**Hand-over: ride-on llama robot, after the visit to the city farm**

The farm wants a robot in the shape of a llama that drives round its paths among visitors, carries a small child or a pet on its back, and talks. A minder walks beside it with a remote control. Other parks have asked for the same, each with its own signs. Reckon with five a year, each to order. It is a premium product: safety and looks come before cost.

What they need:
- A rider of 30 kg, on a seat no higher than 550 mm. An adult will sit down on it too: 900 N anywhere on the seat.
- Children hang on the neck. With nobody riding, it must take 300 N in any direction, 0.69 m above the ground, without breaking or going over.
- Walking pace, 3.6 km/h; slopes of 10 degrees; turning on the spot. The ground is gravel, paving and wet lawn, which it must not rut, with hose bridges and sills 20 mm high.
- Two hours of level rounds on a charge, at 24 V to suit their charger.
- Gates and van: at most 1.3 m long, 1.0 m wide and 1.4 m high, and 85 kg.
- Rider, bystander and minder can each stop it, within 0.5 m. The minder, but not the public, can push it when it is dead.
- The face is an animation on a screen. The head's mount must have the VESA 75 pattern, so that they can hang up a spare.
- Soft wherever a child bumps into it. Showers, dust, 0 to 35 °C.

We are a small workshop for special machines and figures. We have joinery, welding, a lathe, laminating, upholstery, printing, milling, sheet work and vacuum forming, and the usual outside suppliers for castings, mouldings, gears, plating, circuit boards and cut blanks.

## Design

**Ground, hill and turn**

I budget 65 kg, but the pieces as I sketch them add up to an estimated 76 kg. With a rider that makes 106 kg, or 1,040 N, and I size the drives for it.

The lawn decides between wheels and tracks. Four wheels with patches of about 20 cm² each press with 1,040 N / 80 cm² = 130 kPa and dig in when they skid round. Two tracks, 100 mm wide with 550 mm on the ground, press with 9 kPa once their tread bars have sunk in, and with about 30 kPa on the bars alone. I take tracks, and pay for them in turning drag.

A sprocket of ten teeth at 50 mm pitch moves the track 500 mm a turn, so its working radius is 80 mm, and 120 rpm gives 1 m/s. The slope asks for 181 N, plus about 100 N of rolling drag: 11 Nm per sprocket. Turning on the spot takes 0.5 × 1,040 N × 0.55 m / 4 = 72 Nm. Over a gauge of 400 mm that is 179 N, and with rolling drag 229 N, or 18 Nm. So turning sizes the motor. I buy a 24 V, 350 W motor at 3,000 rpm with a 25:1 planetary gearbox, brake and encoder: 22 Nm rated, 55 Nm peak. Turning while climbing needs 26 Nm. The controller allows that for 5 s, and a quarter turn at 45 degrees a second takes 2 s.

Each gearmotor is 202 mm long behind its mounting face, and the tub between the tracks is 274 mm wide inside. Two on one axis would need 404 mm. So one drives the right track from the rear and the other the left track from the front. Both sides then use the same parts, turned half a turn.

**Keeping the track's pull off the gearbox**

The sprocket sits on its own 20 mm stainless shaft in two sealed 6204 bearings, inside a turned 6061 housing. The track pulls 13 mm outside the outer bearing's middle. At peak torque the two runs pull 940 N of tension and 690 N of drive, 1,630 N in all, which puts 1,630 × 39 / 26 = 2,450 N on that bearing; it stands more than twice that. The gearbox passes on torque only, through a keyed coupling.

The idler is pushed by two die springs of 94 N/mm, each squeezed 5 mm: 940 N. At rated torque a run pulls 276 N, twice that acts on the idler, and it stays put. A stone pushes it back by up to 8.5 mm. With the side panel off, the jack screws are reached through windows in the side plate, so a track is tensioned with the tub shut. Sprockets, idlers and road wheels are nylon, milled from plate or turned from rod: five robots a year pay for no mould.

**A neck that children hang on**

To be safe I reckon the empty robot 2 kg light here, at 74 kg. It resists 726 N × 0.25 m = 181 Nm about the edge of its track. The neck pull makes 300 N × 0.69 m = 207 Nm, so it goes over. Ballast would have to bring it to 84 kg, at the mass limit and with no margin. Wider tracks would stand outside the body, where feet are.

Instead I hide a 12 mm nylon strut in each leg, bolted to a corner post of the frame. Its toe reaches 412 mm from the middle and ends 55 mm above the ground. Pulled sideways, the robot leans 19 degrees and stands on two toes. There its weight holds 237 Nm against 220. About the track's edge the weight holds only 117 of these, so the toes carry 103 Nm / 0.166 m = 620 N. If one toe takes it all, it bends with 620 N × 44 mm, or 13 MPa at its root. Knocked from the front, a strut bends like a leaf and springs back; the price is that it can't be relied on to catch a robot that is pulled over forward.

The mast in the neck is a 50 × 3 mm aluminium tube. Its moment at the foot is 300 N × 265 mm = 80 Nm, or 16 MPa.

**A dry tub under a light box**

Battery, motors and power electronics lie low in a folded and welded tub of 3 mm 5052 sheet. Its floor has no holes: the battery's straps and the power plate bolt to bosses welded on it. Its ends slope inside the tracks' outline, so the tracks meet a step first. A foam gasket seals the cover.

Above stands a welded frame, mostly of 25 × 2 mm square tube, which carries a painted 12 mm plywood lid as the seat. The worst place for 900 N is the lid's edge over a cross rail. There the load enters the frame 81 mm outside the post: 73 Nm. With 2 mm walls that is 56 MPa, and the welded alloy keeps about 65: thin under people. So the three cross rails have 4 mm walls, and 73 Nm / 2,050 mm³ = 36 MPa. The two rails under the mast, whose ends lie under the haunches, keep 2 mm.

For the walls I weigh a laminated shell against flat panels. The shell needs a mould, and has to come off whole for service. Routed 4 mm ASA panels need neither. Over 742 mm between screws, 30 K moves them 2 mm, so one end of each is screwed in slots. The plush legs cover the screws.

Lid and walls are hard, so I upholster them where a child sits or walks alongside. A 20 mm pad lies on the lid and folds over its sides, and a 12 mm pad on each side wall carries the sign. A lap belt is screwed through the lid into the side rails, so that a sudden stop doesn't throw the rider off.

**Face and fur**

A 17.3 inch panel sits behind toughened glass in a case milled from ASA. A foam edge, 6 mm thick, softens the rim of its face. The case hangs in a stainless fork and is set by hand from 0 to 20 degrees. Disc springs squeeze the joint with 370 N. On four faces, at 30 mm from the pivot and with a friction of 0.2, that holds 9 Nm, and the pivot's own bolt adds about 1; the head, at an estimated 4 kg, asks for about 3. Video, supply and stop leads run up inside the mast, with a loop at the tilt.

The plush is cut as flat gores and sewn. Legs, chest and tail hold by hook and loop tape. The hooves are plush over foam, and brush over a shoe.

**Stopping, and pushing a dead robot**

One button sits on the rear wall, one on the monitor's back in front of the rider, and the minder carries a radio stop. All lie in series with the drive contactor and both brakes. The brakes give 2 × 0.8 Nm × 25 / 0.08 m = 500 N, against the slope's 181 N. Face and voice stay on after a stop. A key-locked release in the rear wall lifts both brakes by cable, and breaks the same circuit.

Swapped encoders could make the robot bolt with a child on its back. So each plug on the control board is coded, and fits only its own socket. At the other end, the left motor's encoder lead is too short to reach the right motor.

**Assembly and service**

The order is tub, drives, wheels, battery and power plate, cover, frame with mast, tracks, side plates, panels, lid, seat pad and belt, neck, head, struts, legs. A track comes off sideways after two legs, a side panel and a side plate; no lead is undone.

**Against the brief**

- Rider and seat: met by calculation, with 36 MPa against 65 at the frame's welds; the seat is 482 mm high with its pad, against 550.
- Neck pull: missed forward. There the robot lifts from about 240 N. Rigid struts would catch it at 29 degrees with 166 Nm against 161, a margin of 7 mm in the lever, but these are leaves of 5 N/mm and give some 30 mm under its weight. So the front struts must be stiff and reach further forward; how far, and what a knock then does to the frame, has to be worked out. Sideways it isn't shown that it is caught: 237 Nm against 220 is under a tenth, on an estimated mass and centre of gravity. Backward it stays on its tracks with 232 Nm against 207; both are to be tested, and need at least 70 kg. At 65 kg it would go over either way, so I weigh the first one, and ballast it if it is under 70 kg. If it still goes over sideways, the toes must reach further out. Mast and toes don't break, with 16 MPa against about 105 for welded 6061 and 13 against some 40 for damp nylon; the mast's foot and the rails under it are still to be worked out.
- Pace, slope, turning: met by calculation, at 1 m/s and with 11 and 18 Nm against 22. Turns of over 5 s on the full slope are not possible; I must ask the farm whether it needs them, as they would take larger motors.
- Lawn: 9 kPa, to be tested. Sills: met on firm ground, where the lowest parts, the drives' flanges, are 27 mm up. The side plates' lower edge is at 28 mm: at 24 it would have only 17.5 mm left on soft lawn, where the 6.5 mm tread bars sink in. The flanges keep 20.5 mm there, to be tested.
- Two hours: 720 Wh at an estimated 250 W gives 2.9 h, to be tested. At the motors' full rating it lasts 48 minutes.
- Size: met, at about 1.15 × 0.90 × 1.23 m with the head at its worst tilt, against 1.3 × 1.0 × 1.4 m. Mass: met as drawn, at an estimated 76 kg against 85; the parts still missing must share the other 9 kg.
- Stopping in 0.5 m: to be tested. With the motors' inertia counted I estimate 3.2 m/s², so 0.16 m on the level once the brakes bite, and 0.24 m down the slope. The rider's button is about 0.56 m ahead of the belt's screws: if a small belted child can't reach it in a trial, it must come nearer.
- Pushing: to be tested. I know of no stock release like this; we would build it from a lock, a lever and a switch.
- Soft where a child bumps into it: met at legs, hooves, neck, chest, seat, side walls and the rim of the face; missed at the end walls, the lid's ends and the monitor's front, sides and back, which are hard: its foam edge covers 13 mm of the case's 50 mm depth, and stands only 2 mm ahead of the bezel. Pads there must leave room for the screen, buttons, locks, tail and contact edges; how they are cut and held has to be worked out.
- VESA 75: met, with four holes at 75 × 75 mm. 24 V: met at the battery, but it is LiFePO4 and charges at 29 V, so I must ask whether their charger suits it. Weather: to be tested. Cost: not costed.

Other weak spots: there is no bumper or seat switch, and nothing tells whether the belt is closed, so all depends on a minder who watches. Switches in seat and buckle, which hold the drives until the belt is closed, have to be worked out. Both ends need a soft contact edge that opens the stop circuit and so ends the drives' push. It must lie ahead of the hooves; what carries it there has to be worked out. It can't take up the whole blow at full pace: the brakes need 0.16 m on the level and 0.24 m down the slope, and the two ends share 0.15 m of spare length. So the minder must still watch, and the pace at which the edges do suffice has to be worked out and put to the farm. At the breakers the two motors' leads can still be swapped, or one motor's cores crossed, and the robot could bolt as with swapped encoders. So after any work on them both tracks must be run with the robot on blocks, before anyone rides. A corner driven into a post at the drives' peak push of 1,380 N brings the frame's welds near their yield, by estimate; these joints must be calculated, and stiffened if need be.

The model that follows has neither the stiff front struts, nor the contact edges, nor the seat and buckle switches, nor the pads at its ends and on the monitor's front, sides and back, and all of them hold up its release.

design.py (build123d, millimetres) builds the pieces and their assembly, and ends with product, the parts list, where each made piece names the folder of its shop programs. Its other words: bodies: what moves as one, the first standing still; joins: how the copies of a body hold; joints: a tree, each at 0 in the pose drawn; stops: copies that meet at the end of a range; couples: gears, screws, belts and cables; rolls: how it runs on the floor; springs: their two ends; cables: drawn only; order: each copy with the way it comes from, and how far; show: about six seconds of the product at work; along: threaded on before the wire is fixed; carries: the load of its use; yearly: how many are made in a year; spec: the ratings, loads, sizes and flows of such a product; drives: what moves each axis; tools: tool points with their payload. Part 1 of 4:

FILE: design.py
"""A ride-on llama robot on two rubber tracks. x is forward, y is its left, z is up."""

import functools
import math
import random
from bisect import bisect
from itertools import accumulate, pairwise

from build123d import *


# Standard parts
CLEAR = {3: 3.2, 4: 4.5, 5: 5.5, 6: 6.6, 8: 9}  # clearance holes
SINK = 2.3  # a countersink's mouth, in screw diameters
CLINCH = (8.7, 11, 4)  # self-clinching nut M6: shank, body, height
RIVNUT, RIVNUT_SINK = {5: (7, 11), 6: (9, 14), 8: (11, 16)}, 1  # countersunk rivet nuts: body, length
POST_D = {3: 4.2, 5: 7.1}  # self-clinching standoffs
INSERT = {3: (4, 4), 4: (5, 6)}  # heat-set inserts: hole, length
WASHER = {5: (5.3, 10, 1), 6: (6.4, 12, 1.6), 8: (8.4, 16, 1.6), 10: (10.5, 20, 2)}  # ISO 7089
WASHER_T, LARGE_WASHER = WASHER[8][2], (24, 8.4, 2)  # ISO 7093, size 8
BONDED, BONDED_T = {6: (6.7, 10), 8: (8.7, 14)}, 1  # bonded seal washers: bore, outside
UP = (Align.CENTER, Align.CENTER, Align.MIN)
DOWN = (Align.CENTER, Align.CENTER, Align.MAX)

# Body box
BOX_L, BOX_W = 780, 560
SKIRT_Z, BACK_Z = 55, 462
PANEL_T = 4
LID_T, LID_LIP, LID_CORNER, LID_EDGE = 12, 4, 8, 4
FRAME_Z = BACK_Z - LID_T
PANEL_H = FRAME_Z - SKIRT_Z
ROOM_X, ROOM_Y = BOX_L / 2 - PANEL_T, BOX_W / 2 - PANEL_T
SIGN_L, SIGN_H, SIGN_T = 370, 140, 0.5
SIDE_SIGN_Z, FRONT_SIGN_Z = 345, 170
PANEL_SCREW_Z, PANEL_SCREW_IN = (186, 380), 15  # under the legs
PANEL_SLOT, PANEL_GROWTH = 5, 2  # a panel is fixed at one end and grows in slots at the other, under the legs
LID_SCREW_X = 335  # under the haunches

# Upholstery is foam under a sewn cover, drawn as one piece. It ends short of the haunches' locks
SOFT_L, SOFT_T, SOFT_IN, SOFT_R, SOFT_EDGE = 400, 12, 3, 12, 5  # length between the legs, and thickness on the side walls
SEAT_PAD_T, SEAT_PAD_ENDS, SEAT_PAD_Y = 20, (-380, 330), 160
BELT_X, BELT_W, BELT_T, BELT_FROM, BELT_ROOM = -60, 38, 2, 240, 40  # the belt's ends lie on the lid, in windows of the seat pad

# Plush is sewn from flat gores. It is drawn as a skin FUR thick, without its seams, and long pile as locks
FUR, BACKING = 0.3, 0.26
LOCK_PITCH, LOCK_ROOT, LOCK_LIFT, LOCK_END = 17, 2.4, 0.55, 1.3
TUCK = 6  # hem that runs on past an open edge before it is trimmed
CLOTH_T, FILL_IN = 1, 3  # cloth that closes a stuffed piece; its fibre lies this far inside the locks' roots
TAPE_T, LEG_TAPE, TRIM_TAPE = 2, (38, 260), (16, 70)  # hook and loop tape, closed
LEG_TAPE_X, LEG_TAPE_Y, TAIL_TAPES_Z, CHEST_TAPE_Z, CHEST_TAPES = 304, 223, (395, 430), 268, (75, 385)
LEG_X, LEG_Y, LEG_Z, LEG_H, LEG_RIM = 362, 305, 112, 308, 103
LEG_FOLDS = [(0, LEG_RIM), (12, 106), (32, 107.5), (52, 106), (76, 107), (112, 106), (134, 106.5),
             (180, 105.5), (214, 106.5), (238, 106), (268, 107), (294, 106), (LEG_H, LEG_RIM)]
LEG_SLABS, LEG_CORE_R, LEG_CORE_BORE, LEG_BASE_T = 4, 99, 148, 1
HOOF_X, HOOF_Y, HOOF_H, HOOF_RIM, HOOF_TOP, SOLE_T = 392, 345, 60, 96, 68, 3
HOOF_FOLDS = [(0, HOOF_RIM), (8, 104), (20, 105), (38, 97), (53, 82), (HOOF_H, HOOF_TOP)]
HOOF_Z = LEG_Z - LEG_BASE_T - HOOF_H
HOOF_PAD_R, HOOF_PAD_H, HOOF_CROWN_R = 95, 38, 66  # two layers of foam fill a hoof
HOOF_PLATE = [(4, -52), (98, 40), (92, 76), (4, 120)]  # light foam sheet, from the frame's corner
HOOF_PLATE_T, HOOF_PLATE_R = 8, 12
NECK_X, NECK_H, NECK_RIM, NECK_WAIST, NECK_CUFF, NECK_CAP_T = 436, 455, 93, 89, 82, 2
BAND_Z, BAND_W, BAND_T, BAND_GAP = 690, 18, 1.5, 1
NECK_LOWER = [(0, NECK_RIM), (24, 91.5), (52, 92), (78, 93.5), (104, 92), (140, 92.5), (166, 92), (196, 92.5), (BAND_Z - BACK_Z - BAND_W / 2, NECK_WAIST)]
NECK_UPPER = [(BAND_Z - BACK_Z + BAND_W / 2, NECK_WAIST), (262, 91.5), (292, 91), (326, 92), (352, 91),
              (378, 91.5), (396, 89), (410, 85), (428, 85), (444, 86.5), (NECK_H, NECK_CUFF)]
FORMER_D, FORMER_H, COLLAR_D, COLLAR_SLABS = 176, 290, 160, 3
# Rows of a sewn shape: height, centre in x, half length, half width, and the length of its locks if it is shaggy
CHEST = [(238, 368, 16, 30), (248, 380, 34, 52), (266, 390, 54, 70), (296, 400, 72, 82),
         (335, 409, 82, 89), (380, 420, 86, 92), (425, 432, 91, 94), (BACK_Z, NECK_X, NECK_RIM, NECK_RIM)]
CHEST_SEAM, SOUND_HOLE = TAPE_T + CLOTH_T, 60
HAUNCH = [(0, 0, LEG_RIM, LEG_RIM, 0), (5, 0, 104, 104, 0), (12, 0, 114, 114, 0), (31, 0, 103, 103, 34), (49, 0, 86, 86, 30),
          (64, 0, 65, 65, 26), (74, 0, 43, 43, 22), (79, 0, 22, 22, 18), (81, 0, 6, 6, 12)]
TAIL_Z = 415  # behind the box
TAIL = [(0, 0, 46, 58, 0), (8, 3, 52, 64, 0), (28, 12, 64, 74, 14), (52, 12, 60, 68, 24), (74, 4, 48, 52, 26), (90, -4, 28, 30, 24), (98, -8, 8, 8, 18)]
FORELOCK_X = 23
FORELOCK = [(0, 0, 12, 96, 0), (7, -3, 16, 100, 0), (24, -14, 26, 104, 12), (44, -22, 25, 88, 20), (60, -26, 15, 56, 20), (67, -28, 6, 22, 0)]
EAR_Y, EAR_ROOT, EAR_FLOOR, EAR_LIFT = 168, 100, 8, 0.68
EAR = [(0, -29, 16, 15, 0), (10, -29, 18, 16, 0), (26, -28, 23, 20, 0), (46, -20, 37, 24, 16), (72, -22, 48, 28, 20), (100, -30, 58, 31, 26),
       (128, -25, 70, 32, 30), (158, -6, 72, 31, 29), (184, 10, 66, 27, 26), (205, 17, 46, 19, 26), (214, 20, 20, 9, 0)]
LINING = [(-68, 114), (-48, 72), (-32, 30), (0, 42), (18, 66), (18, 98), (40, 136), (36, 162), (8, 152), (-38, 142)]
LINING_T, LINING_R = 3, 9
KNOT_R, KNOT_L, WING_ROOT = 26, 34, 15
KNOT = [(0, WING_ROOT), (6, 23), (KNOT_L / 2, KNOT_R), (KNOT_L - 6, 23), (KNOT_L, WING_ROOT)]
# Rows of the bow's wing: distance along it, half depth, half height, pleat
WING = [(0, WING_ROOT, WING_ROOT, 0), (14, 19, 25, 0.3), (36, 26, 44, 0.5), (58, 29, 58, 0.4), (73, 24, 63, 0.2), (81, 13, 57, 0)]

# Monitor
HEAD_X, HEAD_Z, HEAD_TILT, TILT_MOST = 588, 906, 12, 20
CASE_W, CASE_H, CASE_R = 450, 252, 8
CASE_EDGE_T, CASE_EDGE_AT, CASE_EDGE_L = 6, 4, 13  # foam round the bezel, clear of its weeps and of the forelock
SHELL_T, BEZEL_T, BEZEL_EDGE = 35, 15, 3
CHIN_R, CROWN_R, CHEEK_R = 34, 12, 8  # the shell's back edges: bottom, top and sides
WINDOW_W, WINDOW_H = 386, 217
LCD_W, LCD_H, LCD_T, LCD_PLAY, LCD_SOCKET_UP = 398.1, 232.8, 6, 1.2, -75  # the outline of a 17.3 inch panel
RELIEF_D, RELIEFS = 5, [(x * LCD_W / 2, y * LCD_H / 2) for x in (-1, 1) for y in (-1, 1)]  # free the panel's square corners in its seat
GLASS_T, SCREEN_GASKET_T, SCREEN_GAP = 2, 3, 2  # the foam between glass and panel is squeezed by a third
GLAZING_T = 2  # the glass's bond line: 30 K move its corners 0.6 against the bezel, a shear of 30% in tape that bears 300%
GLASS_AT = LCD_T + SCREEN_GAP
LCD_SEAT = GLASS_AT + GLASS_T + GLAZING_T
WEEP_W, WEEP_DEEP, WEEPS_X = 6, 3, (-180, 180)  # drain the panel's seat at its lowest edge, through the bezel's underside
SHELL_FLOOR, POCKET_W, POCKET_LOW, POCKET_HIGH, POCKET_R = 4, WINDOW_W, -96, 108, 12  # the panel lies on the pocket's rim
BAY_W, BAY_HIGH = 110, 118  # the pocket's bay for the brackets' upper screws
CASE_GASKET_T, CASE_GASKET_SEAT, CASE_LIP = 1.5, 1, 1.5  # seals the seam and cushions the panel, squeezed by a third
CASE_SCREWS = [(x, y) for x in (-215, 215) for y in (-75, 85)]
RIM_SCREWS = [(x, y) for x in (-72, 72) for y in (-121.2, 121.2)]
CASE_SCREW_SINK, CASE_SCREW_WELL, RIM_SCREW_SINK, RIM_SCREW_WELL, INSERT_ROOM = 10.5, 8, 27, 6, 1.5
DRAIN_D, DRAINS = 4, [(x, POCKET_LOW + 2.5) for x in (-150, 150)]
HEAD_STOP_AT, HEAD_STOP_DEEP = (130, 52), 28  # stop button on the monitor's back, facing the rider
COWL_W, COWL_DEEP, COWL_TOP, COWL_R, COWL_HEM = 96, 55, 116, 30, (33, 42)  # inside; its hem follows the neck's top
COWL_T, COWL_EDGE, COWL_SCREWS = 2.5, 11, [(-60, 80), (60, 80)]
PIVOT_UP, PIVOT_BACK, STOP_RADIUS = 52, 34, 30  # tilt pivot, from the middle of the monitor's back
VESA, VESA_UP = 75, PIVOT_UP + STOP_RADIUS / 2  # VESA 75, four M4
LEAD_HOLE, LEAD_UP = 25, 98  # lets an HDMI plug through
HEAD_LEADS = {"video": (-6, 5), "supply": (0, 4), "stop": (6, 4)}  # side by side: place and diameter
STAY_T, STAY_W, STAY_UP, STAY_TOP, STAY_FOOT, STAY_HOLES = 2, 16, 89, 215, 44, (16, 34)
STAY_Y = EAR_Y + EAR_FLOOR - FUR  # the stay's outer face
BACK_PLATE_LOW, BACK_PLATE = -15, [(350, POCKET_HIGH - 2), (BAY_W - 10, BAY_HIGH - 1)]  # width and top of the plate and of its tab
BACK_WINDOWS = [((0, 35), (50, 76)), ((-105, 22), (60, 60)), ((-100, 78), (56, 32)), ((110, 12), (100, 30))]
DISPLAY_AT, DISPLAY_HOLES, DISPLAY_LIFT = (-105, 22), (80, 46), 8

# Tracks and wheels
GAUGE, WHEELBASE = 400, 550
TRACK_W, TRACK_T, TREAD_H, TRACK_PITCH, TEETH = 100, 8, 6.5, 50, 10
LUG_W, LUG_H, LUG_BASE, LUG_TIP = 24, 11, 19, 9
WHEEL_D, ROAD_D, WHEEL_W = 151, 100, 68  # a ring spanner on a jack screw passes between wheel and wall
AXLE_X, AXLE_Z = WHEELBASE / 2, WHEEL_D / 2 + TRACK_T + TREAD_H
ROAD_X, ROAD_Z = 90, ROAD_D / 2 + TRACK_T + TREAD_H
GROOVE_W, GROOVE_DEEP, WHEEL_BORE, IDLER_PCD, IDLER_HOLES, IDLER_HOLE = 28, 14, 29, 80, 6, 22
WHEEL_BEARING, DRIVE_BEARING = (15, 35, 11), (20, 47, 14)  # 6202 and 6204
GRIP_RING = (37, 10)  # a tolerance ring round each bearing: its waves are squeezed by 0.4 on the diameter, and follow the nylon when it is warm and wet
WHEEL_SEAT, GRIP_BORE = GRIP_RING[0] - 0.08, WHEEL_BEARING[1] - 0.02
WHEEL_SEAT_DEEP = WHEEL_BEARING[2] + 0.25  # wet nylon swells without loading the bearings
SPACER_D, SPACER_BORE, AXLE_SHORT, END_THREAD = 20, 15.25, 0.6, 20  # the axle is short, so that its bolts clamp the inner rings
# The idler's axle slides in a guide on the tub and a slot in the side plate. Two springs of 94 N/mm on the jack screws push it with 940 N,
# and give way by RECOIL when a stone is drawn in: one of 15 mm asks for 6. With the screws backed off it goes in by TENSION_IN, to take the track
TENSION_IN, TENSION_OUT, RECOIL, SLIDE_SLOT, AXLE_FLOAT = 15, 12, 8.5, 15.3, 0.5
SLIDE_BACK, SLIDE_AHEAD, SLIDE_H, SLIDE_T = 34, 30, 40, 5
BLOCK_BACK, BLOCK_AHEAD, BLOCK_H, BLOCK_T, BLOCK_BORE, BLOCK_GUIDE, IDLER_COLLAR = 29, 14, 25, 15, 14.93, 10.5, 5
SPRING_D, SPRING_BORE, SPRING_FREE, SPRING_FITTED = 19.5, 10.4, 51, 46  # ISO 10243, for a hole of 20 and a rod of 10
JACK_X, JACK_BAR, JACK_BOLTS, JACK_PITCH, SEAT_NUT_H, BOLT_HOLE = 160, (16, 50), 16, 1.5, 5, 8.4
# The jack screws' heads lie between the road wheels, behind the side plate's middle window; the inner one lies further back, so that a ring
# spanner passes the outer one. Each screw runs in a self-locking steel insert, which keeps its setting without a lock nut
JACK_LENGTHS, JACK_INSERT = (240, 220), (14, 10, 14)  # inner and outer screw; the insert's outside, bore and length
JACK_TIP_X, SPRING_X = AXLE_X - WHEEL_BEARING[0] / 2 - RECOIL, AXLE_X - BLOCK_BACK - SPRING_FITTED
SEAT_NUT_X = SPRING_X - WASHER[10][2] - 2 * SEAT_NUT_H
STAR_W, SPROCKET_BORE, GAP_APEX, GAP_R, GAP_FLANK = 30, 64, 51.5, 7.5, 25
GUIDE_T, GUIDE_EDGE, MUD_PCD, MUD_HOLE = 10, 3, 124, 12  # a disc on each side of the teeth carries the track and guides its lugs
SPROCKET_W, BUSH_D, BUSH_HOLE = STAR_W + 2 * GUIDE_T, 10, 10.1

# Side plates. The lower edge shows as a slotted rail under the skirt, and shields the tracks' nips
PLATE_Y, PLATE_T, PLATE_Z, PLATE_CORNER = 260, 5, 28, 50
RAIL_SLOT_W, RAIL_SLOT_Z, RAIL_SLOTS = 8, 42, [(-270, 50), (-110, 190), (150, 200)]  # middle and length
# Windows for mud, for a spanner on the jack screws' heads, and to measure the outer spring
PLATE_WINDOWS = [((-175, 122), (130, 100)), ((0, 116), (130, 110)), ((118, 133), (56, 76)), ((212, 130), (60, 80))]
ACCESS_D = 50  # for a key on the sprocket's end screw
EDGE_BREAK = 0.3  # on the side plates, and on the tub's ends under the skirt, before coating; the edges are drawn square

# Tub
TUB_L, TUB_W, TUB_T, TUB_BEND, TUB_Z, DECK_Z, LIP_H = 690, 280, 3, 4, 30, 215, 28
RAMP, RAMP_CORNER = 20, 6  # both ends slope at 45 degrees and lie inside the tracks' outline, so that the tracks meet a step first
WALL_Y, FLOOR_Z = TUB_W / 2, TUB_Z + TUB_T
AXLE_L = PLATE_Y - WALL_Y
SPACER_L = (AXLE_L - WHEEL_W) / 2
BOSS_D, BOSS_H = 20, 12  # tapped bosses are welded on the floor, which has no holes
BOSS_Z = FLOOR_Z + BOSS_H
LIP_BOLTS, LIP_BOLT_Z = (-300, -100, 100, 300), 196
END_X, END_FLANGE = 338, 70
FLOOR_END = END_X - RAMP + TUB_BEND
COVER_L, COVER_W, COVER_T = 580, 330, 2.5
GASKET_W, GASKET_T, GASKET_SQUEEZED = 24, 4.5, 3  # closed-cell EPDM foam
COVER_Z, COVER_POST = DECK_Z + GASKET_SQUEEZED, TUB_T + GASKET_SQUEEZED  # the cover is screwed down on standoffs, which set the squeeze
DECK_POSTS = [(x, y) for x in (-240, -80, 80, 240) for y in (-156, 156)]
END_POSTS = [(x, y) for x in (280, -280) for y in (-78, 78)]
COVER_SCREWS = DECK_POSTS + END_POSTS
GLAND_X, GLANDS_Y, VENT_Y = 311, (-90, -50, -10, 30, 70), 110

# Track drive. Stations are distances from the middle plane
SHAFT_D, FIT, KEY_W, KEY_L, KEY_DEEP, KEY_TOP = 20, 0.03, 6, 22, 3.5, 12.8  # key to DIN 6885
GEAR_RATIO, GEAR_FACE, GEAR_D, GEAR_PILOT, GEAR_PCD = 25, 97, 80, 60, 70  # size 80 planetary flange, four M6; its shaft is ordered OUTPUT_L long
GEAR_L, MOTOR_L, BRAKE_L, ENCODER_L, OUTPUT_L, OUTLET_R = 70, 90, 30, 12, 27, 46
BARREL_D, FLANGE_D, FLANGE_T, FLANGE_PCD, NOSE_D, HOUSING_BORE, DRIVE_GASKET_T = 84, 126, 6, 110, 58, 42, 2.4
FLANGE_AT, NOSE_END, SEAT_AT = WALL_Y + WASHER_T, 205, 154  # the flange bears on washers in its gasket of 3/32 inch closed-cell EPDM foam, squeezed by a third
COLLAR_L, SHAFT_COLLAR, SLEEVE_D, SLEEVE_L = 4, 26, 28, 12
SLEEVE_BORE, RING_D, RING_BORE, PILOT_DEEP, HUB_PILOT_D = SHAFT_D + 0.1, DRIVE_BEARING[1] - 0.1, 41, 4, SPROCKET_BORE - 0.1
COUPLING_D, COUPLING_L = 36, 48.5
OUTER_BEARING_AT = SEAT_AT + DRIVE_BEARING[2] + SLEEVE_L
CLIP_AT, CLIP_D, CLIP_T, CLIP_GROOVE, SEAL_L = OUTER_BEARING_AT + DRIVE_BEARING[2], 49.5, 1.75, 1.85, 7  # circlip DIN 472
HUB_AT, HUB_BOSS, HUB_D, HUB_T, HUB_PILOT, HUB_PCD, HUB_SCREWS = CLIP_AT + SLEEVE_L, 40, 110, 10, 6, 90, 5
SPROCKET_AT, SPROCKET_FACE = (GAUGE - SPROCKET_W) / 2, (GAUGE + SPROCKET_W) / 2
HUB_END, END_WASHER_T = SPROCKET_FACE + HUB_T, 3
SHAFT_FROM, SHAFT_TO = 125, HUB_END - 1
MOTOR_KEY_AT, INNER_KEY_AT, OUTER_KEY_AT = 112, 137.5, 219
LEVER_R, LEVER_END, LEVER_T, LEVER_HUB, LEVER_SWING, FERRULE = 48, 6, 3, 24, 20, (38, 52)  # the brake's release lever, and its cable's abutment

# Frame and mast
TUBE, TUBE_WALL, CROSS_WALL, VENT = 25, 2, 4, 4
BASE_Y, BASE_BOLTS, KEY_HOLE = 182.5, (-320, 0, 320), 15
RAIL_X, RAIL_Y, BEARER_X = ROOM_X - TUBE / 2, ROOM_Y - TUBE / 2, 110
BASE_TOP, RAIL_UNDER = DECK_Z + TUBE, FRAME_Z - TUBE
CORNER_TUBE, CORNER_WALL, CORNER_Z = 30, 3, 172  # the corner posts end above the tracks, which come off sideways under them
MAST_D, MAST_WALL, MAST_FROM, MAST_TO, MAST_BOLTS_Z = 50, 3, 397, 875, (770, 858)
MAST_SPACER_D, MAST_SPACER_HOLE, MAST_BUSH_BORE, MAST_LEADS = 14, 14.25, 40, 13  # the leads run up ahead of the spacers
FOOT_W, FOOT_T, FOOT_PITCH, FOOT_NOSE = 120, 12, 90, 55
FOOT_X = RAIL_X - FOOT_PITCH / 2
CROSS_RAILS, MAST_RAILS = (-RAIL_X, -BEARER_X, BEARER_X), (RAIL_X - FOOT_PITCH, RAIL_X)
NOTCH_W, NOTCH_Z = 126, 355
FORK_T, BRACKET_T, FRICTION_T, TILT_HOLE, TILT_SPACER_D, TILT_SPACER_BORE = 3, 3, 1.6, 6.3, 12, 7.9
FRICTION_D, SPIGOT_D, SPIGOT_L, BRACKET_HOLE = 14, 8, 8, 8.2  # shoulder washers, which pin the spacers between the brackets
DISC_SPRING, DISC_FITTED = (12.5, 6.2, 0.7), 0.88  # DIN 2093 A 12.5, 1.0 high when free: 370 N as fitted
FORK = [(-16, 757), (20, 757), (67, 868), (67, 977), (41, 977), (46, 908), (10, 872), (-16, 872)]  # ahead of the mast's axis, height
BRACKET_Y = MAST_D / 2 - FRICTION_T  # the bracket's outer face

# Leg struts. A nylon strut is bolted to each corner post and stands in a pocket of the leg. Its toe ends level with the skirt, 38 inside
# the hoof, and leaves an approach angle of 29 degrees. Pulled over sideways, the robot leans 19 degrees and stands on two toes; about them its
# weight holds 237 N m, against 220 from 300 N at the bow tie. Along x a strut is a leaf of 5 N/mm: it gives 90 and springs back, and yields
# from 430 N, before the frame's welds do
STRUT_T, STRUT_R, STRUT_BOLTS_Z, STRUT_PLAY = 12, 8, (222, 262, 302), 3
ROOT_Y, ROOT_LOW, ROOT_HIGH = ROOM_Y - CORNER_TUBE, 205, 320
SHANK_IN, SHANK_OUT, SHOULDER_Y, KNEE_Z, HEEL_Y, TOE_Y, TOE_H = 284, 360, 295, 150, 325, 412, 32
STRUT = [(ROOT_Y, ROOT_LOW), (ROOT_Y, ROOT_HIGH), (SHOULDER_Y, ROOT_HIGH), (SHANK_OUT, ROOT_LOW), (SHANK_OUT, SKIRT_Z + TOE_H), (TOE_Y, SKIRT_Z + TOE_H),
         (TOE_Y, SKIRT_Z), (HEEL_Y, SKIRT_Z), (SHANK_IN, KNEE_Z), (SHANK_IN, ROOT_LOW)]
LEG_SHIFT, BOLT_ROOM, SLOT_R, ROOT_GAP = 15, 9, 6, 5  # a leg is drawn LEG_SHIFT off the end wall, past the bolts' heads, and then sideways off its strut
SLOT_FROM, SLOT_TO = ROOM_X - LEG_SHIFT - STRUT_PLAY, ROOM_X + STRUT_T + BOLT_ROOM

# Electrics
BATTERY, BATTERY_X, BATTERY_PLAY, TRAY_T, TRAY_LIP = (170, 230, 140), -110, 2, 2, 25
PAD_W, PAD_T, PAD_SQUEEZED = 30, 6, 4  # the straps press the battery into its foam pad
CUSHION, CUSHION_UP = (140, 16, 3), (10, 30)  # foam on the battery takes up its play, at the tray's lips and at the straps
STRAP_W, STRAP_T, STRAP_Y, STRAP_FOOT = 30, 3, 54, 30
STRAP_X = BATTERY[0] / 2 + 20
BATTERY_Z = FLOOR_Z + TRAY_T + PAD_SQUEEZED
PLATE_X, PLATE_SIZE, PLATE_POSTS, CARRIER_T = 118, (220, 250), (196, 210), 4
CARRIER_Z = BOSS_Z + CARRIER_T
SHELF_X, SHELF_SIZE, SHELF_SCREWS = (BEARER_X + MAST_RAILS[0]) / 2, (134, 2 * BASE_Y + TUBE), 100
SHELF_UNDER = 305  # the tub's cover is unscrewed and drawn out from under the shelf
SHELF_Z = SHELF_UNDER + CARRIER_T
BOARD, BOARD_CORNER, BOARD_T, BOARD_HOLES, BOARD_AT, BOARD_LIFT = (110, 80), 3, 1.6, (102, 72), (-30, -68), 12
# The control board's plugs: middle of each. Supply, stop and bus are each of a series of their own, and the rest are coded, so that each takes only its own lead
PLUGS = {"supply": (-36, 32), "stop": (-22, 32), "coil": (-8, 32), "right brake": (8, 32), "left brake": (24, 32), "bus": (38, 32),
         "right encoder": (-32, -32), "left encoder": (-12, -32), "driver": (10, -32), "receiver": (32, -32), "computer": (47, 16)}
# Bought units: place on their plate, case, and terminals on top of the case
POWER_UNITS = {
    "Motor driver": ((45, 25), (96, 70, 32), {"plus": (-36, 22), "minus": (-12, 22), "right": (-36, -8), "left": (36, -8),
                                              "signal": (4, -24), "precharge": (-26, -24)}),
    "Motor breakers": ((68, -62), (44, 50, 30), {"right in": (-12, 14), "left in": (12, 14), "right out": (-12, -14), "left out": (12, -14)}),
    "Contactor": ((-60, 30), (46, 46, 55), {"in": (-12, 10), "out": (10, 10), "coil": (0, -14)}),
    "Fuse holder": ((-50, 90), (64, 26, 28), {"in": (-20, 0), "out": (20, 0)}),
    "Bus fuse": ((-52, -10), (40, 18, 24), {"in": (12, 0), "out": (-12, 0)}),
    "Terminal rail": ((55, 88), (74, 40, 42), {"key": (-28, 10), "contactor": (-28, -10), "battery": (-10, 10), "driver": (8, 10),
                                               "board": (8, -10), "12 V": (28, 10), "5 V": (28, -10), "earth": (-10, -10)}),
}
MEDIA_UNITS = {
    "Converter 12 V": ((0, 140), (60, 52, 22), {"in": (20, 0), "display": (-8, 12), "amplifier": (-20, -12), "radio stop": (-24, 12)}),
    "Converter 5 V": ((0, 78), (60, 52, 22), {"in": (20, 0), "out": (-8, 0)}),
    "Computer": ((0, 0), (92, 64, 32), {"supply": (-8, 20), "video": (30, 6), "serial": (34, -22), "audio": (-8, -20)}),
    "Amplifier": ((0, -70), (68, 50, 24), {"supply": (-26, 0), "audio": (-8, -10), "speaker": (22, 12)}),
    "Receiver": ((0, -115), (42, 28, 14), {"out": (10, 0)}),
    "Radio stop": ((-15, -150), (60, 32, 22), {"supply": (-22, 6), "loop in": (0, -6), "loop out": (20, 0)}),
}
LUG_T, LUG_REACH, TERMINAL_H = 3, 8, 5  # each unit has two lugs for M4
POLE_Y, POLE_UP, CHARGE_Y = 90, 122, -90
FRONT_RUN, SHELF_RUN, NECK_RUN, SIDE_RUN_Y = 180, 364, 376, -230  # where the harness is laid
FUSE_RUN, KEY_RUN, MOTOR_RUN, STOP_RUN, BRAKE_RUN, ENCODER_RUN = 175, 167, 169, 188, 156, 152  # the same, beside the battery
SPEAKER_Z, SPEAKER_PITCH, SPEAKER_DEEP, GRILLE_PITCH, GRILLE_HOLE = 312, 56, 34, 10, 6
STOP_AT, KEY_AT, SOCKET_AT, RELEASE_AT = (-130, 370), (30, 290), (-130, 290), (130, 370)  # 22 mm panel devices in the rear wall
PANEL_HOLE, DEVICE_DEEP, KEY_STUDS = 22.3, 36, 11
RELEASE_DEEP, RELEASE_YOKE, RELEASE_PULL, RELEASE_CABLES, BOWDEN_D = 60, -52, 16, 3.5, 5
LOCK_D, LOCK_FACE, LOCK_FOOT, LOCK_TURN, LOCK_PLAY = 16, 8, -16, 90, 0.1  # the release's lock cylinder lies flush in its rosette
CAM_R, CAM_W, CAM_T, KEYHOLE, STEM_D, STEM_HEAD, STEM_TOP = 9.6, 4, 3, (2, 9, 12), 8, (10, 3), -6
DRIVER_HOLE = 14  # in the shelf, over the two screws of the tub's cover that it hides

# ---------------------------------------------------------------- Plush


def largest(shape):
    return max(shape.solids(), key=lambda solid: solid.volume)


def corner(x, y, z=1000, grow=0):
    """The corner of the body box that a plush piece is tucked round."""
    return Pos(x + grow, y + grow, z + grow) * Solid.make_box(2000, 2000, 2000, Plane((-2000, -2000, -2000)))


def cover(outside, pad, keep):
    """Fur stretched over its pad and trimmed to the box from keep[0] to keep[1]."""
    low, high = map(Vector, keep)
    with BuildPart() as fur:
        add(outside)
        add(pad, mode=Mode.SUBTRACT)
        add(Solid.make_box(*(high - low), Plane(low)), mode=Mode.INTERSECT)
    return largest(fur.part)


def between(z0, z1=500):
    return (-500, -500, z0), (500, 500, z1)


def sleeve(runs, inset, closed=False):
    """A turned shape through runs of (height, radius) folds; open ends run on by TUCK."""
    first, last = runs[0][0], runs[-1][-1]
    top = last[0] - inset if closed else last[0] + TUCK + inset
    with BuildPart() as shape:
        with BuildSketch(Plane.XZ):
            with BuildLine():
                ends = []
                for run in runs:
                    fold = Spline([(r - inset, z * top / last[0] if closed else z) for z, r in run])
                    ends += [fold @ 0, fold @ 1]
                for a, b in zip(ends[1::2], ends[2::2]):
                    Line(a, b)
                hem = [] if closed else [(last[1] - inset, top)]
                Polyline(ends[-1], *hem, (0, top), (0, -TUCK - inset), (first[1] - inset, -TUCK - inset), ends[0])
            make_face()
        revolve()
    return Rot(0, 0, 250) * shape.part


@functools.cache
def outline(row):
    z, x, a, b = row[:4]
    fine = [Vector(x + a * math.cos(k * math.pi / 360), b * math.sin(k * math.pi / 360), z) for k in range(721)]
    return fine, [0, *accumulate((q - p).length for p, q in zip(fine, fine[1:]))]


def course_point(row, share):
    fine, run = outline(row)
    return fine[bisect(run, share * run[-1]) - 1]


def course(row, pitch, start):
    """Points at even steps round one row, each with its share of the way round."""
    count = max(4, round(outline(row)[1][-1] / pitch))
    return [((k + start) / count, course_point(row, (k + start) / count)) for k in range(count)]


def lifted(point, normals):
    """The point that lies one FUR off all the faces round it, as nearly as may be."""
    way = Vector()
    for _ in range(30):
        for normal in normals:
            way += normal * (FUR - way.dot(normal)) * 0.3
    return point + way


def shag(rows, comb, seed, shorn=lambda point: False, lift=LOCK_LIFT):
    """Long fur on rows: staggered locks, combed up (comb 1) or down (-1) the shape, and shorn along seams. Gives the fur's outside and its pad."""
    chance = random.Random(seed)
    rows = [(-TUCK, *rows[0][1:]), *rows]
    points, rings, patches = [], [], []
    facing = lambda patch: (points[patch[1]] - points[patch[0]]).cross(points[patch[2]] - points[patch[0]]).normalized()

    def lock(patch, flow, length):
        """A lock rises from its patch by LOCK_ROOT, then lies over to its tip."""
        corners, normal = [points[i] for i in patch], facing(patch)
        sides = [(corners[i - 1] - corners[i - 2]).length for i in range(3)]
        middle = sum((corner * side for corner, side in zip(corners, sides)), Vector()) / sum(sides)
        radius = (corners[1] - corners[0]).cross(corners[2] - corners[0]).length / sum(sides)
        lie = flow - normal * normal.dot(flow) + normal * lift + normal.cross(flow) * chance.uniform(-0.12, 0.12)
        tip = normal * LOCK_ROOT + lie.normalized() * length * chance.uniform(0.55, 1)
        if radius < 3.2 or any(shorn(point) for point in (*corners, middle + tip / 2, middle + tip)):
            return patches.append(patch)
        for size, shift in ((radius - 0.7, Vector()), (radius - 1.2, normal * LOCK_ROOT), (LOCK_END, tip)):
            above = tuple(range(len(points), len(points) + 3))
            points.extend(middle + shift + (corner - middle) * size / radius for corner in corners)
            for i in range(3):
                patches.extend([(patch[i - 1], patch[i], above[i]), (patch[i - 1], above[i], above[i - 1])])
            patch = above
        patches.append(patch)

    for k, row in enumerate(rows):
        ring = course(row, LOCK_PITCH, 0.25 + 0.5 * (max(k, 1) % 2))
        rings.append([(share, len(points) + i) for i, (share, _) in enumerate(ring)])
        for share, point in ring:
            wander = chance.uniform(-0.25, 0.25) if row[4] and k < len(rows) - 1 else 0
            points.append(point + (course_point(rows[k + (wander > 0) - (wander < 0)], share) - point) * abs(wander))
    for lower, upper, low_row, row in zip(rings, rings[1:], rows, rows[1:]):
        a, b = lower[-1][1], upper[-1][1]
        for share, k in sorted(lower + upper):
            patch, points_up = (a, k, b), k <= lower[-1][1]
            a, b = (k, b) if points_up else (a, k)
            if row[4] and points_up == (comb > 0):
                lock(patch, (course_point(row, share) - course_point(low_row, share)).normalized() * comb, row[4])
            else:
                patches.append(patch)
    crown = [k for _, k in rings[-1]]
    points.append(Vector(rows[-1][1], 0, rows[-1][0] + 2))
    patches += [(crown[i - 1], crown[i], len(points) - 1) for i in range(len(crown))]
    around = [[] for _ in points]
    for patch in patches:
        normal = facing(patch)
        for i in patch:
            around[i].append(normal)
    outside = [lifted(point, normals) for point, normals in zip(points, around)]
    hem = [k for _, k in reversed(rings[0])]
    for k in hem:
        outside[k].Z = 1 - TUCK
    return [Solid(Shell([Face(Wire.make_polygon([corners[i] for i in patch])) for patch in (*patches, hem)])) for corners in (outside, points)]


def filling(rows):
    """The fibre that fills a shaggy shape."""
    with BuildPart() as fibre:
        for z, x, a, b, _ in rows[:-1]:
            with BuildSketch(Plane((x, 0, z - FILL_IN * (z > rows[-1][0] / 2)))):
                Ellipse(a - FILL_IN, b - FILL_IN)
        loft(ruled=True)
    return fibre.part


def trimmed(shape, keep):
    low, high = map(Vector, keep)
    with BuildPart() as part:
        add(shape)
        add(Solid.make_box(*(high - low), Plane(low)), mode=Mode.INTERSECT)
    return part.part


def back_cloth(row):
    """The cloth that closes the mouth of a stuffed shape."""
    with BuildPart() as cloth:
        with BuildSketch():
            SlotOverall(2 * row[3], 2 * row[2], rotation=90)
        extrude(amount=CLOTH_T)
    return cloth.part


def tape(size):
    with BuildPart() as strip:
        Box(*size, TAPE_T, align=UP)
    return strip.part


def pocket(x, y, start, end, grow, top=1000):
    """Room for the leg strut from y = start to end, in a piece whose axis stands at x, y."""
    with BuildPart() as room:
        with BuildSketch(Plane.XY.offset(top + grow)):
            with Locations(((SLOT_FROM + SLOT_TO) / 2 - x, (start + end) / 2 - y)):
                RectangleRounded(SLOT_TO - SLOT_FROM + 2 * grow, end - start + 2 * grow, SLOT_R + grow)
        extrude(amount=-2000)
    return room.part


def leg_corner(grow):
    box = corner(BOX_L / 2 + TAPE_T - LEG_X, BOX_W / 2 + TAPE_T - LEG_Y, grow=grow)
    return box + pocket(LEG_X, LEG_Y, ROOT_Y - STRUT_PLAY, SHANK_OUT + ROOT_GAP, grow)


def leg_shape(inset):
    return sleeve([LEG_FOLDS], inset) - leg_corner(inset)


def make_leg_fur():
    return cover(leg_shape(0), leg_shape(FUR), between(0, LEG_H))


def make_leg_core():
    with BuildPart() as core:
        Cylinder(LEG_CORE_R, LEG_H / LEG_SLABS, align=UP)
        add(corner(SLOT_TO - LEG_X, BOX_W / 2 + TAPE_T - LEG_Y, grow=FUR), mode=Mode.SUBTRACT)
        Hole(LEG_CORE_BORE / 2)
    return core.part


def make_leg_base():  # closes the leg from below
    with BuildPart() as base:
        Cylinder(LEG_RIM, LEG_BASE_T, align=UP)
        add(leg_corner(0), mode=Mode.SUBTRACT)
    return base.part


LID_AT_LEG = (BOX_L / 2 - LEG_X, BOX_W / 2 + LID_LIP - LEG_Y, BACK_Z - LEG_Z - LEG_H)


@functools.cache
def haunch_shapes():
    seam = lambda point: all(at < limit + 1 for at, limit in zip(point, LID_AT_LEG))
    return [largest(shape - corner(*LID_AT_LEG, grow)) for shape, grow in zip(shag(HAUNCH, -1, 6, seam), (0, FUR))]


@functools.cache
def make_haunch_a():
    return cover(*haunch_shapes(), between(0))


def make_haunch_b():
    return mirror(make_haunch_a(), Plane.XZ)


def make_filling_a():
    with BuildPart() as fibre:
        add(filling(HAUNCH))
        add(corner(*LID_AT_LEG, FUR), mode=Mode.SUBTRACT)
    return fibre.part


def make_filling_b():
    return mirror(make_filling_a(), Plane.XZ)


def hoof_corner(grow):
    return corner(BOX_L / 2 - HOOF_X, BOX_W / 2 - HOOF_Y, grow=grow)


def shank_pocket(grow, start=BOX_W / 2):
    return pocket(HOOF_X, HOOF_Y, start, SHANK_OUT + STRUT_R + STRUT_PLAY, grow)


def toe_pocket(grow, start=BOX_W / 2, top=HOOF_PAD_H - FUR):
    return pocket(HOOF_X, HOOF_Y, start, TOE_Y + STRUT_PLAY, grow, top)


def hoof_shape(inset):
    return sleeve([HOOF_FOLDS], inset, closed=True) - (hoof_corner(inset) + shank_pocket(inset) + toe_pocket(inset))


@functools.cache
def make_hoof_a():
    return cover(hoof_shape(0), hoof_shape(FUR), between(0))


def make_hoof_b():
    return mirror(make_hoof_a(), Plane.XZ)


def make_sole():
    with BuildPart() as sole:
        Cylinder(HOOF_RIM, SOLE_T, align=UP)
        add(hoof_corner(0), mode=Mode.SUBTRACT)
    return sole.part


def make_hoof_pad():  # pads the strut's toe on three sides, open towards the box
    with BuildPart() as pad:
        Cylinder(HOOF_PAD_R, HOOF_PAD_H, align=UP)
        add(hoof_corner(FUR), mode=Mode.SUBTRACT)
        add(toe_pocket(FUR, 0, HOOF_H), mode=Mode.SUBTRACT)
    return pad.part


def make_hoof_crown():
    with BuildPart() as crown:
        Cylinder(HOOF_CROWN_R, HOOF_H - HOOF_PAD_H - FUR, align=UP)
        add(shank_pocket(FUR, 0), mode=Mode.SUBTRACT)
    return crown.part


def make_hoof_plate():  # soft, so that it folds over a stone or a shoe
    with BuildPart() as plate:
        with BuildSketch() as shape:
            Polygon(*HOOF_PLATE, align=None)
            fillet(shape.vertices(), HOOF_PLATE_R)
        extrude(amount=HOOF_PLATE_T)
    return plate.part


def neck_shape(inset):
    return sleeve([NECK_LOWER, NECK_UPPER], inset)


def make_neck_fur():
    return cover(neck_shape(0), neck_shape(FUR), between(0, NECK_H))


def make_neck_cap():
    with BuildPart() as cap:
        with BuildSketch():
            Circle(NECK_CUFF)
            with Locations((52, 0)):  # the tilt fork and the head's leads come through, under the cowl
                RectangleRounded(40, MAST_D + 2 * FORK_T + 4, 4, mode=Mode.SUBTRACT)
        extrude(amount=NECK_CAP_T)
    return cap.part


def make_neck_former():
    with BuildPart() as former:
        Cylinder(FORMER_D / 2, FORMER_H, align=UP)
        Cylinder(MAST_D / 2, FORMER_H, align=UP, mode=Mode.SUBTRACT)
    return former.part


def make_neck_collar():  # open to the front for the tilt fork
    with BuildPart() as collar:
        with BuildSketch():
            Circle(COLLAR_D / 2)
            with Locations((50, 0)):
                RectangleRounded(160, 84, 14, mode=Mode.SUBTRACT)
        extrude(amount=(NECK_H - FORMER_H) / COLLAR_SLABS)
    return collar.part


def chest_shape(inset):
    rows = [*CHEST, (BACK_Z + 5 * TUCK + inset, *CHEST[-1][1:])]
    with BuildPart() as shape:
        for z, x, a, b in rows:
            with BuildSketch(Plane((x - BOX_L / 2, 0, z - BACK_Z + inset * (z < 300)), x_dir=(-1, 0, 0), z_dir=(0, 0, 1))):
                Ellipse(a - inset, b - inset)
        loft()
    return shape.part


def make_chest_fur():
    return cover(chest_shape(0), chest_shape(FUR), ((CHEST_SEAM, -500, -500), (500, 500, 0)))


def make_chest_back():  # open for the mast's foot and the loudspeaker
    seam = BOX_L / 2 + CHEST_SEAM
    half = [(CHEST[0][3] / 2, CHEST[0][0] + 3), *[(b * math.sqrt(1 - ((seam - x) / a) ** 2), z) for z, x, a, b in CHEST[1:-1]]]
    with BuildPart() as cloth:
        with BuildSketch():
            Polygon(*half, *[(-y, z) for y, z in reversed(half)], align=None)
            with Locations((0, FRAME_Z)):
                RectangleRounded(NOTCH_W, 2 * (FRAME_Z - NOTCH_Z), 10, mode=Mode.SUBTRACT)
            holes([(0, SPEAKER_Z)], SOUND_HOLE)
        extrude(amount=CLOTH_T)
    return cloth.part


def make_chest_filling():
    with BuildPart() as fibre:
        add(trimmed(chest_shape(FILL_IN), ((CHEST_SEAM, -500, -500), (500, 500, RAIL_UNDER - BACK_Z))))
        with BuildSketch(Plane.XY.offset(NOTCH_Z - BACK_Z)):
            SlotCenterToCenter(2 * (NECK_X - BOX_L / 2), NOTCH_W)
        extrude(amount=BACK_Z - NOTCH_Z, mode=Mode.SUBTRACT)
    return fibre.part


def make_chest_pad():
    with BuildPart() as pad:
        with BuildSketch():
            Circle(85)
            Circle(MAST_D / 2, mode=Mode.SUBTRACT)
            split(bisect_by=Plane.YZ.offset(BOX_L / 2 - NECK_X))
        extrude(amount=BACK_Z - RAIL_UNDER)
    return pad.part


@functools.cache
def tail_shapes():
    return shag(TAIL, 1, 2)


def make_tail():
    return cover(*tail_shapes(), between(0))


def make_tail_back():
    return back_cloth(TAIL[0])


@functools.cache
def forelock_shapes():
    return shag(FORELOCK, 1, 6)


def make_forelock():
    return cover(*forelock_shapes(), between(0))


def make_forelock_base():
    return back_cloth(FORELOCK[0])


def lining_outline(grow):
    with BuildSketch() as leaf:
        Polygon(*LINING, align=None)
        fillet(leaf.vertices(), LINING_R)
        if grow:
            offset(amount=grow)
    return leaf.sketch


@functools.cache
def ear_shapes():
    """The right ear: a shaggy leaf with a hollow for its lining, tucked against the monitor's top edge."""
    shapes, leaf = [], lining_outline(1.5).face()
    seam = lambda point: point.Y < -EAR_FLOOR and leaf.is_inside((point.X, point.Z)) or point.X > -3 and point.Z < CASE_H / 2 - EAR_ROOT + 3
    for shape, grow in zip(shag(EAR, 1, 2, seam, EAR_LIFT), (0, FUR)):
        hollow = extrude(Plane.XZ.offset(EAR_FLOOR - grow) * lining_outline(grow + 0.5), 60)
        case = Pos(-1 - grow, 0, CASE_H / 2 - EAR_ROOT + 1 + grow) * Solid.make_box(200, 200, 200, Plane((0, -100, -200)))
        shapes.append(largest(shape - hollow - case))
    return shapes


@functools.cache
def make_right_ear():
    return cover(*ear_shapes(), between(0))


def make_left_ear():
    return mirror(make_right_ear(), Plane.XZ)


def make_ear_lining():
    with BuildPart() as lining:
        extrude(lining_outline(0), LINING_T)
    return lining.part


def make_neck_band():
    with BuildPart() as band:
        with BuildSketch(Plane.XZ):
            with Locations((NECK_WAIST + BAND_T / 2, BAND_W / 2)):
                Rectangle(BAND_T, BAND_W)
        revolve(revolution_arc=360 - BAND_GAP)
    return band.part


def knot_shape(inset):
    return sleeve([KNOT], inset)


def make_bow_knot():
    return cover(knot_shape(0), knot_shape(FUR), between(0, KNOT_L))


def wing_shape(inset):
    turns = [k * math.pi / 8 for k in range(16)]
    with BuildPart() as shape:
        for z, a, b, pleat in [(-2 * TUCK - inset, *WING[0][1:]), *WING]:
            with BuildSketch(Plane.XY.offset(z - inset * (z > 70))):
                with BuildLine():
                    Spline([((a * (1 - pleat * math.cos(t) ** 12) - inset) * math.cos(t), (b - inset) * math.sin(t)) for t in turns], periodic=True)
                make_face()
        loft()
    return shape.part


def make_bow_wing():
    return cover(wing_shape(0), wing_shape(FUR), between(0))


# ---------------------------------------------------------------- Body box and monitor


def sunk(places, d, top):
    """Countersunk holes for ISO 10642 screws."""
    with Locations(*[(x, y, top) for x, y in places]):
        CounterSinkHole(CLEAR[d] / 2, SINK * d / 2, counter_sink_angle=90)


def holes(places, d):
    with Locations(*places):
        Circle(d / 2, mode=Mode.SUBTRACT)


def grid(a, b, x=0, y=0):
    return [(x + i * a / 2, y + j * b / 2) for i in (-1, 1) for j in (-1, 1)]


def pcd(d, count, start=0):
    return [(d / 2 * math.cos(t), d / 2 * math.sin(t)) for t in (math.radians(start + k * 360 / count) for k in range(count))]


def panel_screws(half):
    return [(way * (half - PANEL_SCREW_IN), z - SKIRT_Z) for way in (-1, 1) for z in PANEL_SCREW_Z]


SPEAKER_SCREWS = grid(SPEAKER_PITCH, SPEAKER_PITCH, y=SPEAKER_Z - SKIRT_Z)
GRILLE = [(x, y + SPEAKER_Z - SKIRT_Z) for x, y in [(0, 0), *pcd(2 * GRILLE_PITCH, 6), *pcd(4 * GRILLE_PITCH, 12)]]
DEVICES = [(-y, z - SKIRT_Z) for y, z in (STOP_AT, SOCKET_AT, RELEASE_AT, KEY_AT)]
LID_SCREWS = grid(2 * LID_SCREW_X, 2 * RAIL_Y)
BELT_SCREWS = [(BELT_X, way * RAIL_Y) for way in (-1, 1)]


def panel_fixings(half):
    """Two countersunk holes at one end of a panel, and two countersunk slots at the other."""
    places, mouth = panel_screws(half), (SINK * 4 - PANEL_SLOT) / 2
    with BuildPart() as slots:
        with BuildSketch(Plane.XY.offset(PANEL_T - mouth)) as section:
            with Locations(*places[2:]):
                SlotCenterToCenter(2 * PANEL_GROWTH, PANEL_SLOT)
        extrude(section.sketch, mouth - PANEL_T)
        extrude(section.sketch, mouth, taper=-45)
    return places[:2], slots.part


def make_side_panel():
    fixed, slots = panel_fixings(ROOM_X)
    with BuildPart() as panel:
        Box(2 * (ROOM_X - PANEL_GROWTH), PANEL_H, PANEL_T, align=(Align.CENTER, Align.MIN, Align.MIN))
        sunk(fixed, 4, PANEL_T)
        add(slots, mode=Mode.SUBTRACT)
    return panel.part


def end_outline():
    """An end wall laps over the side walls' ends, which back its skirt. It is notched for the leg struts, under the legs"""
    with BuildSketch() as wall:
        Rectangle(BOX_W, PANEL_H, align=(Align.CENTER, Align.MIN))
        with Locations(*[(way * BOX_W / 2, (ROOT_LOW + ROOT_HIGH) / 2 - SKIRT_Z) for way in (-1, 1)]):
            RectangleRounded(BOX_W - 2 * (ROOT_Y - STRUT_PLAY), ROOT_HIGH - ROOT_LOW + 2 * ROOT_GAP, SLOT_R, mode=Mode.SUBTRACT)
    return wall.sketch


def make_front_panel():
    (fixed, slots), wall = panel_fixings(ROOM_Y), end_outline()
    with BuildPart() as panel:
        with BuildSketch():
            add(wall)
            with Locations((0, PANEL_H)):  # for the mast's foot, behind the chest
                RectangleRounded(NOTCH_W, 2 * (FRAME_Z - NOTCH_Z), 10, mode=Mode.SUBTRACT)
            holes(GRILLE, GRILLE_HOLE)
        extrude(amount=PANEL_T)
        sunk(fixed + SPEAKER_SCREWS, 4, PANEL_T)
        add(slots, mode=Mode.SUBTRACT)
    return panel.part


def make_rear_panel():
    (fixed, slots), wall = panel_fixings(ROOM_Y), end_outline()
    with BuildPart() as panel:
        with BuildSketch():
            add(wall)
            holes(DEVICES, PANEL_HOLE)
        extrude(amount=PANEL_T)
        sunk(fixed, 4, PANEL_T)
        add(slots, mode=Mode.SUBTRACT)
    return panel.part


def make_lid():
    with BuildPart() as lid:
        with BuildSketch():
            RectangleRounded(BOX_L, BOX_W + 2 * LID_LIP, LID_CORNER)
        extrude(amount=LID_T)
        fillet(lid.edges().group_by(Axis.Z)[-1], LID_EDGE)
        sunk(LID_SCREWS, 6, LID_T)
        with Locations(*BELT_SCREWS):
            Hole(CLEAR[6] / 2)
    return lid.part


def make_seat_pad():  # folded over the lid's sides; origin on the lid's underside
    (rear, front), half, side = SEAT_PAD_ENDS, SOFT_L / 2, BOX_W / 2 + SOFT_T
    with BuildPart() as pad:
        with BuildSketch() as shape:
            Polygon((rear, -SEAT_PAD_Y), (-half, -SEAT_PAD_Y), (-half, -side), (half, -side), (half, -SEAT_PAD_Y), (front, -SEAT_PAD_Y),
                    (front, SEAT_PAD_Y), (half, SEAT_PAD_Y), (half, side), (-half, side), (-half, SEAT_PAD_Y), (rear, SEAT_PAD_Y), align=None)
            fillet(shape.vertices(), SOFT_R)
        extrude(amount=LID_T + SEAT_PAD_T)
        fillet(pad.edges().group_by(Axis.Z)[-1], SOFT_EDGE)
        Box(BOX_L, BOX_W + 2 * LID_LIP, LID_T, align=UP, mode=Mode.SUBTRACT)
        with Locations(*[(BELT_X, way * (BELT_FROM + BELT_ROOM / 2)) for way in (-1, 1)]):
            Box(BELT_W + 6, BELT_ROOM, 4 * SEAT_PAD_T, align=UP, mode=Mode.SUBTRACT)
    return pad.part


def make_side_pad():
    with BuildPart() as pad:
        with BuildSketch():
            RectangleRounded(SOFT_L, PANEL_H - 2 * SOFT_IN, SOFT_R)
        extrude(amount=SOFT_T)
        fillet(pad.edges().group_by(Axis.Z)[-1], SOFT_EDGE)
    return pad.part


def make_belt():  # drawn closed over the empty seat, without its buckle
    half, leg = BELT_T / 2, BELT_FROM + 2 * BELT_T
    side = [(leg, SEAT_PAD_T + half), (leg, half), (BELT_FROM + BELT_ROOM - 2, half)]
    with BuildPart() as belt:
        extrude(Plane.YZ * folded([(-y, z) for y, z in reversed(side)] + side, BELT_T), BELT_W / 2, both=True)
        with Locations((0, -RAIL_Y), (0, RAIL_Y)):
            Hole(CLEAR[6] / 2)
    return belt.part


def make_sign():
    with BuildPart() as sign:
        with BuildSketch():
            RectangleRounded(SIGN_L, SIGN_H, 2)
        extrude(amount=SIGN_T)
    return sign.part


VESA_HOLES = grid(VESA, VESA, y=VESA_UP)
STAY_SCREWS = [(way * (STAY_Y - along), STAY_UP) for way in (-1, 1) for along in STAY_HOLES]


def pocket_outline():
    with BuildSketch() as pocket:
        for width, top in ((POCKET_W, POCKET_HIGH), (BAY_W, BAY_HIGH)):
            with Locations((0, (POCKET_LOW + top) / 2)):
                RectangleRounded(width, top - POCKET_LOW, POCKET_R)
    return pocket.sketch

def make_monitor_shell():
    with BuildPart() as shell:
        with BuildSketch():
            RectangleRounded(CASE_W, CASE_H, CASE_R)
        extrude(amount=SHELL_T)
        with BuildSketch(Plane.YZ) as side:
            Rectangle(CASE_H, 2 * SHELL_T, align=(Align.CENTER, Align.MIN))
            chin, crown = side.vertices().group_by(Axis.Y)[0].sort_by(Axis.X)
            fillet(chin, CHIN_R)
            fillet(side.vertices().sort_by_distance(crown)[0], CROWN_R)
        extrude(amount=CASE_W, both=True, mode=Mode.INTERSECT)
        with BuildSketch(Plane.XZ) as plan:
            Rectangle(CASE_W, 2 * SHELL_T, align=(Align.CENTER, Align.MIN))
            fillet(plan.vertices().group_by(Axis.Y)[0], CHEEK_R)
        extrude(amount=CASE_H, both=True, mode=Mode.INTERSECT)
        extrude(Plane.XY.offset(SHELL_FLOOR) * pocket_outline(), SHELL_T, mode=Mode.SUBTRACT)
        with BuildSketch(Plane.XY.offset(SHELL_T)):
            RectangleRounded(CASE_W - 2 * CASE_LIP, CASE_H - 2 * CASE_LIP, POCKET_R)
        extrude(amount=-CASE_GASKET_SEAT, mode=Mode.SUBTRACT)
        for places, d in ((VESA_HOLES + STAY_SCREWS + COWL_SCREWS + CASE_SCREWS, CLEAR[4]), (RIM_SCREWS, CLEAR[3]),
                          ([(0, LEAD_UP)], LEAD_HOLE), ([HEAD_STOP_AT], PANEL_HOLE), (DRAINS, DRAIN_D)):
            with Locations(*places):
                Hole(d / 2)
        with Locations(*CASE_SCREWS):
            Cylinder(CASE_SCREW_WELL / 2, CASE_SCREW_SINK, align=UP, mode=Mode.SUBTRACT)
        with BuildSketch():  # the rim screws' wells are open to the edge
            with Locations(*[(x, y + math.copysign(RIM_SCREW_WELL, y)) for x, y in RIM_SCREWS]):
                SlotCenterToCenter(2 * RIM_SCREW_WELL, RIM_SCREW_WELL, rotation=90)
        extrude(amount=RIM_SCREW_SINK, mode=Mode.SUBTRACT)
    return shell.part


def make_monitor_bezel():
    with BuildPart() as bezel:
        with BuildSketch():
            RectangleRounded(CASE_W, CASE_H, CASE_R)
        extrude(amount=BEZEL_T)
        fillet(bezel.edges().group_by(Axis.Z)[-1], BEZEL_EDGE)
        with BuildSketch():
            RectangleRounded(WINDOW_W, WINDOW_H, 3.5)
        extrude(amount=BEZEL_T, mode=Mode.SUBTRACT)
        with BuildSketch():
            Rectangle(LCD_W + 2 * LCD_PLAY, LCD_H + 2 * LCD_PLAY)
            with Locations(*RELIEFS):
                Circle(RELIEF_D / 2)
        extrude(amount=LCD_SEAT, mode=Mode.SUBTRACT)
        with Locations(*[(x, -CASE_H / 2) for x in WEEPS_X]):
            Box(WEEP_W, CASE_H - LCD_H, WEEP_DEEP, align=UP, mode=Mode.SUBTRACT)
        for places, (d, length) in ((CASE_SCREWS, INSERT[4]), (RIM_SCREWS, INSERT[3])):  # for heat-set inserts
            with Locations(*places):
                Cylinder(d / 2, length + INSERT_ROOM, align=UP, mode=Mode.SUBTRACT)
    return bezel.part


def make_case_edge():
    with BuildPart() as edge:
        with BuildSketch():
            RectangleRounded(CASE_W + 2 * CASE_EDGE_T, CASE_H + 2 * CASE_EDGE_T, CASE_R + CASE_EDGE_T)
            RectangleRounded(CASE_W, CASE_H, CASE_R, mode=Mode.SUBTRACT)
        extrude(amount=CASE_EDGE_L)
    return edge.part


def make_case_gasket():
    pocket = pocket_outline()
    with BuildPart() as gasket:
        with BuildSketch():
            RectangleRounded(CASE_W - 2 * CASE_LIP, CASE_H - 2 * CASE_LIP, POCKET_R)
            add(pocket, mode=Mode.SUBTRACT)
            holes(CASE_SCREWS, CLEAR[4])
            holes(RIM_SCREWS, CLEAR[3])
        extrude(amount=CASE_GASKET_T)
    return gasket.part


def make_glazing_tape():  # one closed frame of double-sided acrylic foam tape, which bonds and seals the glass behind the bezel's lip
    with BuildPart() as frame:
        with BuildSketch():
            RectangleRounded(LCD_W, LCD_H, 2)
            RectangleRounded(WINDOW_W, WINDOW_H, 3.5, mode=Mode.SUBTRACT)
        extrude(amount=GLAZING_T)
    return frame.part


def make_cover_glass():
    with BuildPart() as glass:
        with BuildSketch():
            RectangleRounded(LCD_W, LCD_H, 2)
        extrude(amount=GLASS_T)
    return glass.part


def make_lcd():
    with BuildPart() as lcd:
        Box(LCD_W, LCD_H, LCD_T, align=UP)
        with Locations((DISPLAY_AT[0], LCD_SOCKET_UP)):  # its socket
            Box(36, 20, 6, align=DOWN)
    return lcd.part


def make_screen_gasket():  # cushions the panel and keeps dust off its face
    with BuildPart() as gasket:
        with BuildSketch():
            RectangleRounded(LCD_W, LCD_H, 2)
            RectangleRounded(WINDOW_W + 2, WINDOW_H + 2, 3, mode=Mode.SUBTRACT)
        extrude(amount=SCREEN_GASKET_T)
    return gasket.part


DISPLAY_POSTS = grid(*DISPLAY_HOLES, *DISPLAY_AT)


def make_back_plate():  # takes the screws of brackets, cowl and ear stays
    with BuildPart() as plate:
        with BuildSketch():
            for width, top in BACK_PLATE:
                with Locations((0, (BACK_PLATE_LOW + top) / 2)):
                    RectangleRounded(width, top - BACK_PLATE_LOW, 8)
            for middle, size in BACK_WINDOWS:
                with Locations(middle):
                    RectangleRounded(*size, 6, mode=Mode.SUBTRACT)
            holes(VESA_HOLES + STAY_SCREWS + COWL_SCREWS, 4)
            holes(DISPLAY_POSTS, POST_D[3])
            holes([(0, LEAD_UP)], LEAD_HOLE)
            holes([HEAD_STOP_AT], PANEL_HOLE)
        extrude(amount=CARRIER_T)
    return plate.part


def make_display_board():
    length, width = DISPLAY_HOLES
    with BuildPart() as board:
        with BuildSketch():
            RectangleRounded(length + 10, width + 10, 3)
            holes(grid(length, width), CLEAR[3])
        extrude(amount=BOARD_T)
        with Locations((length / 2 - 2, 0, BOARD_T)):
            Box(14, 30, 11, align=UP)
        with Locations((0, -width / 2, BOARD_T)):
            Box(32, 8, 7, align=UP)
        Box(20, 20, 4, align=UP)
    return board.part
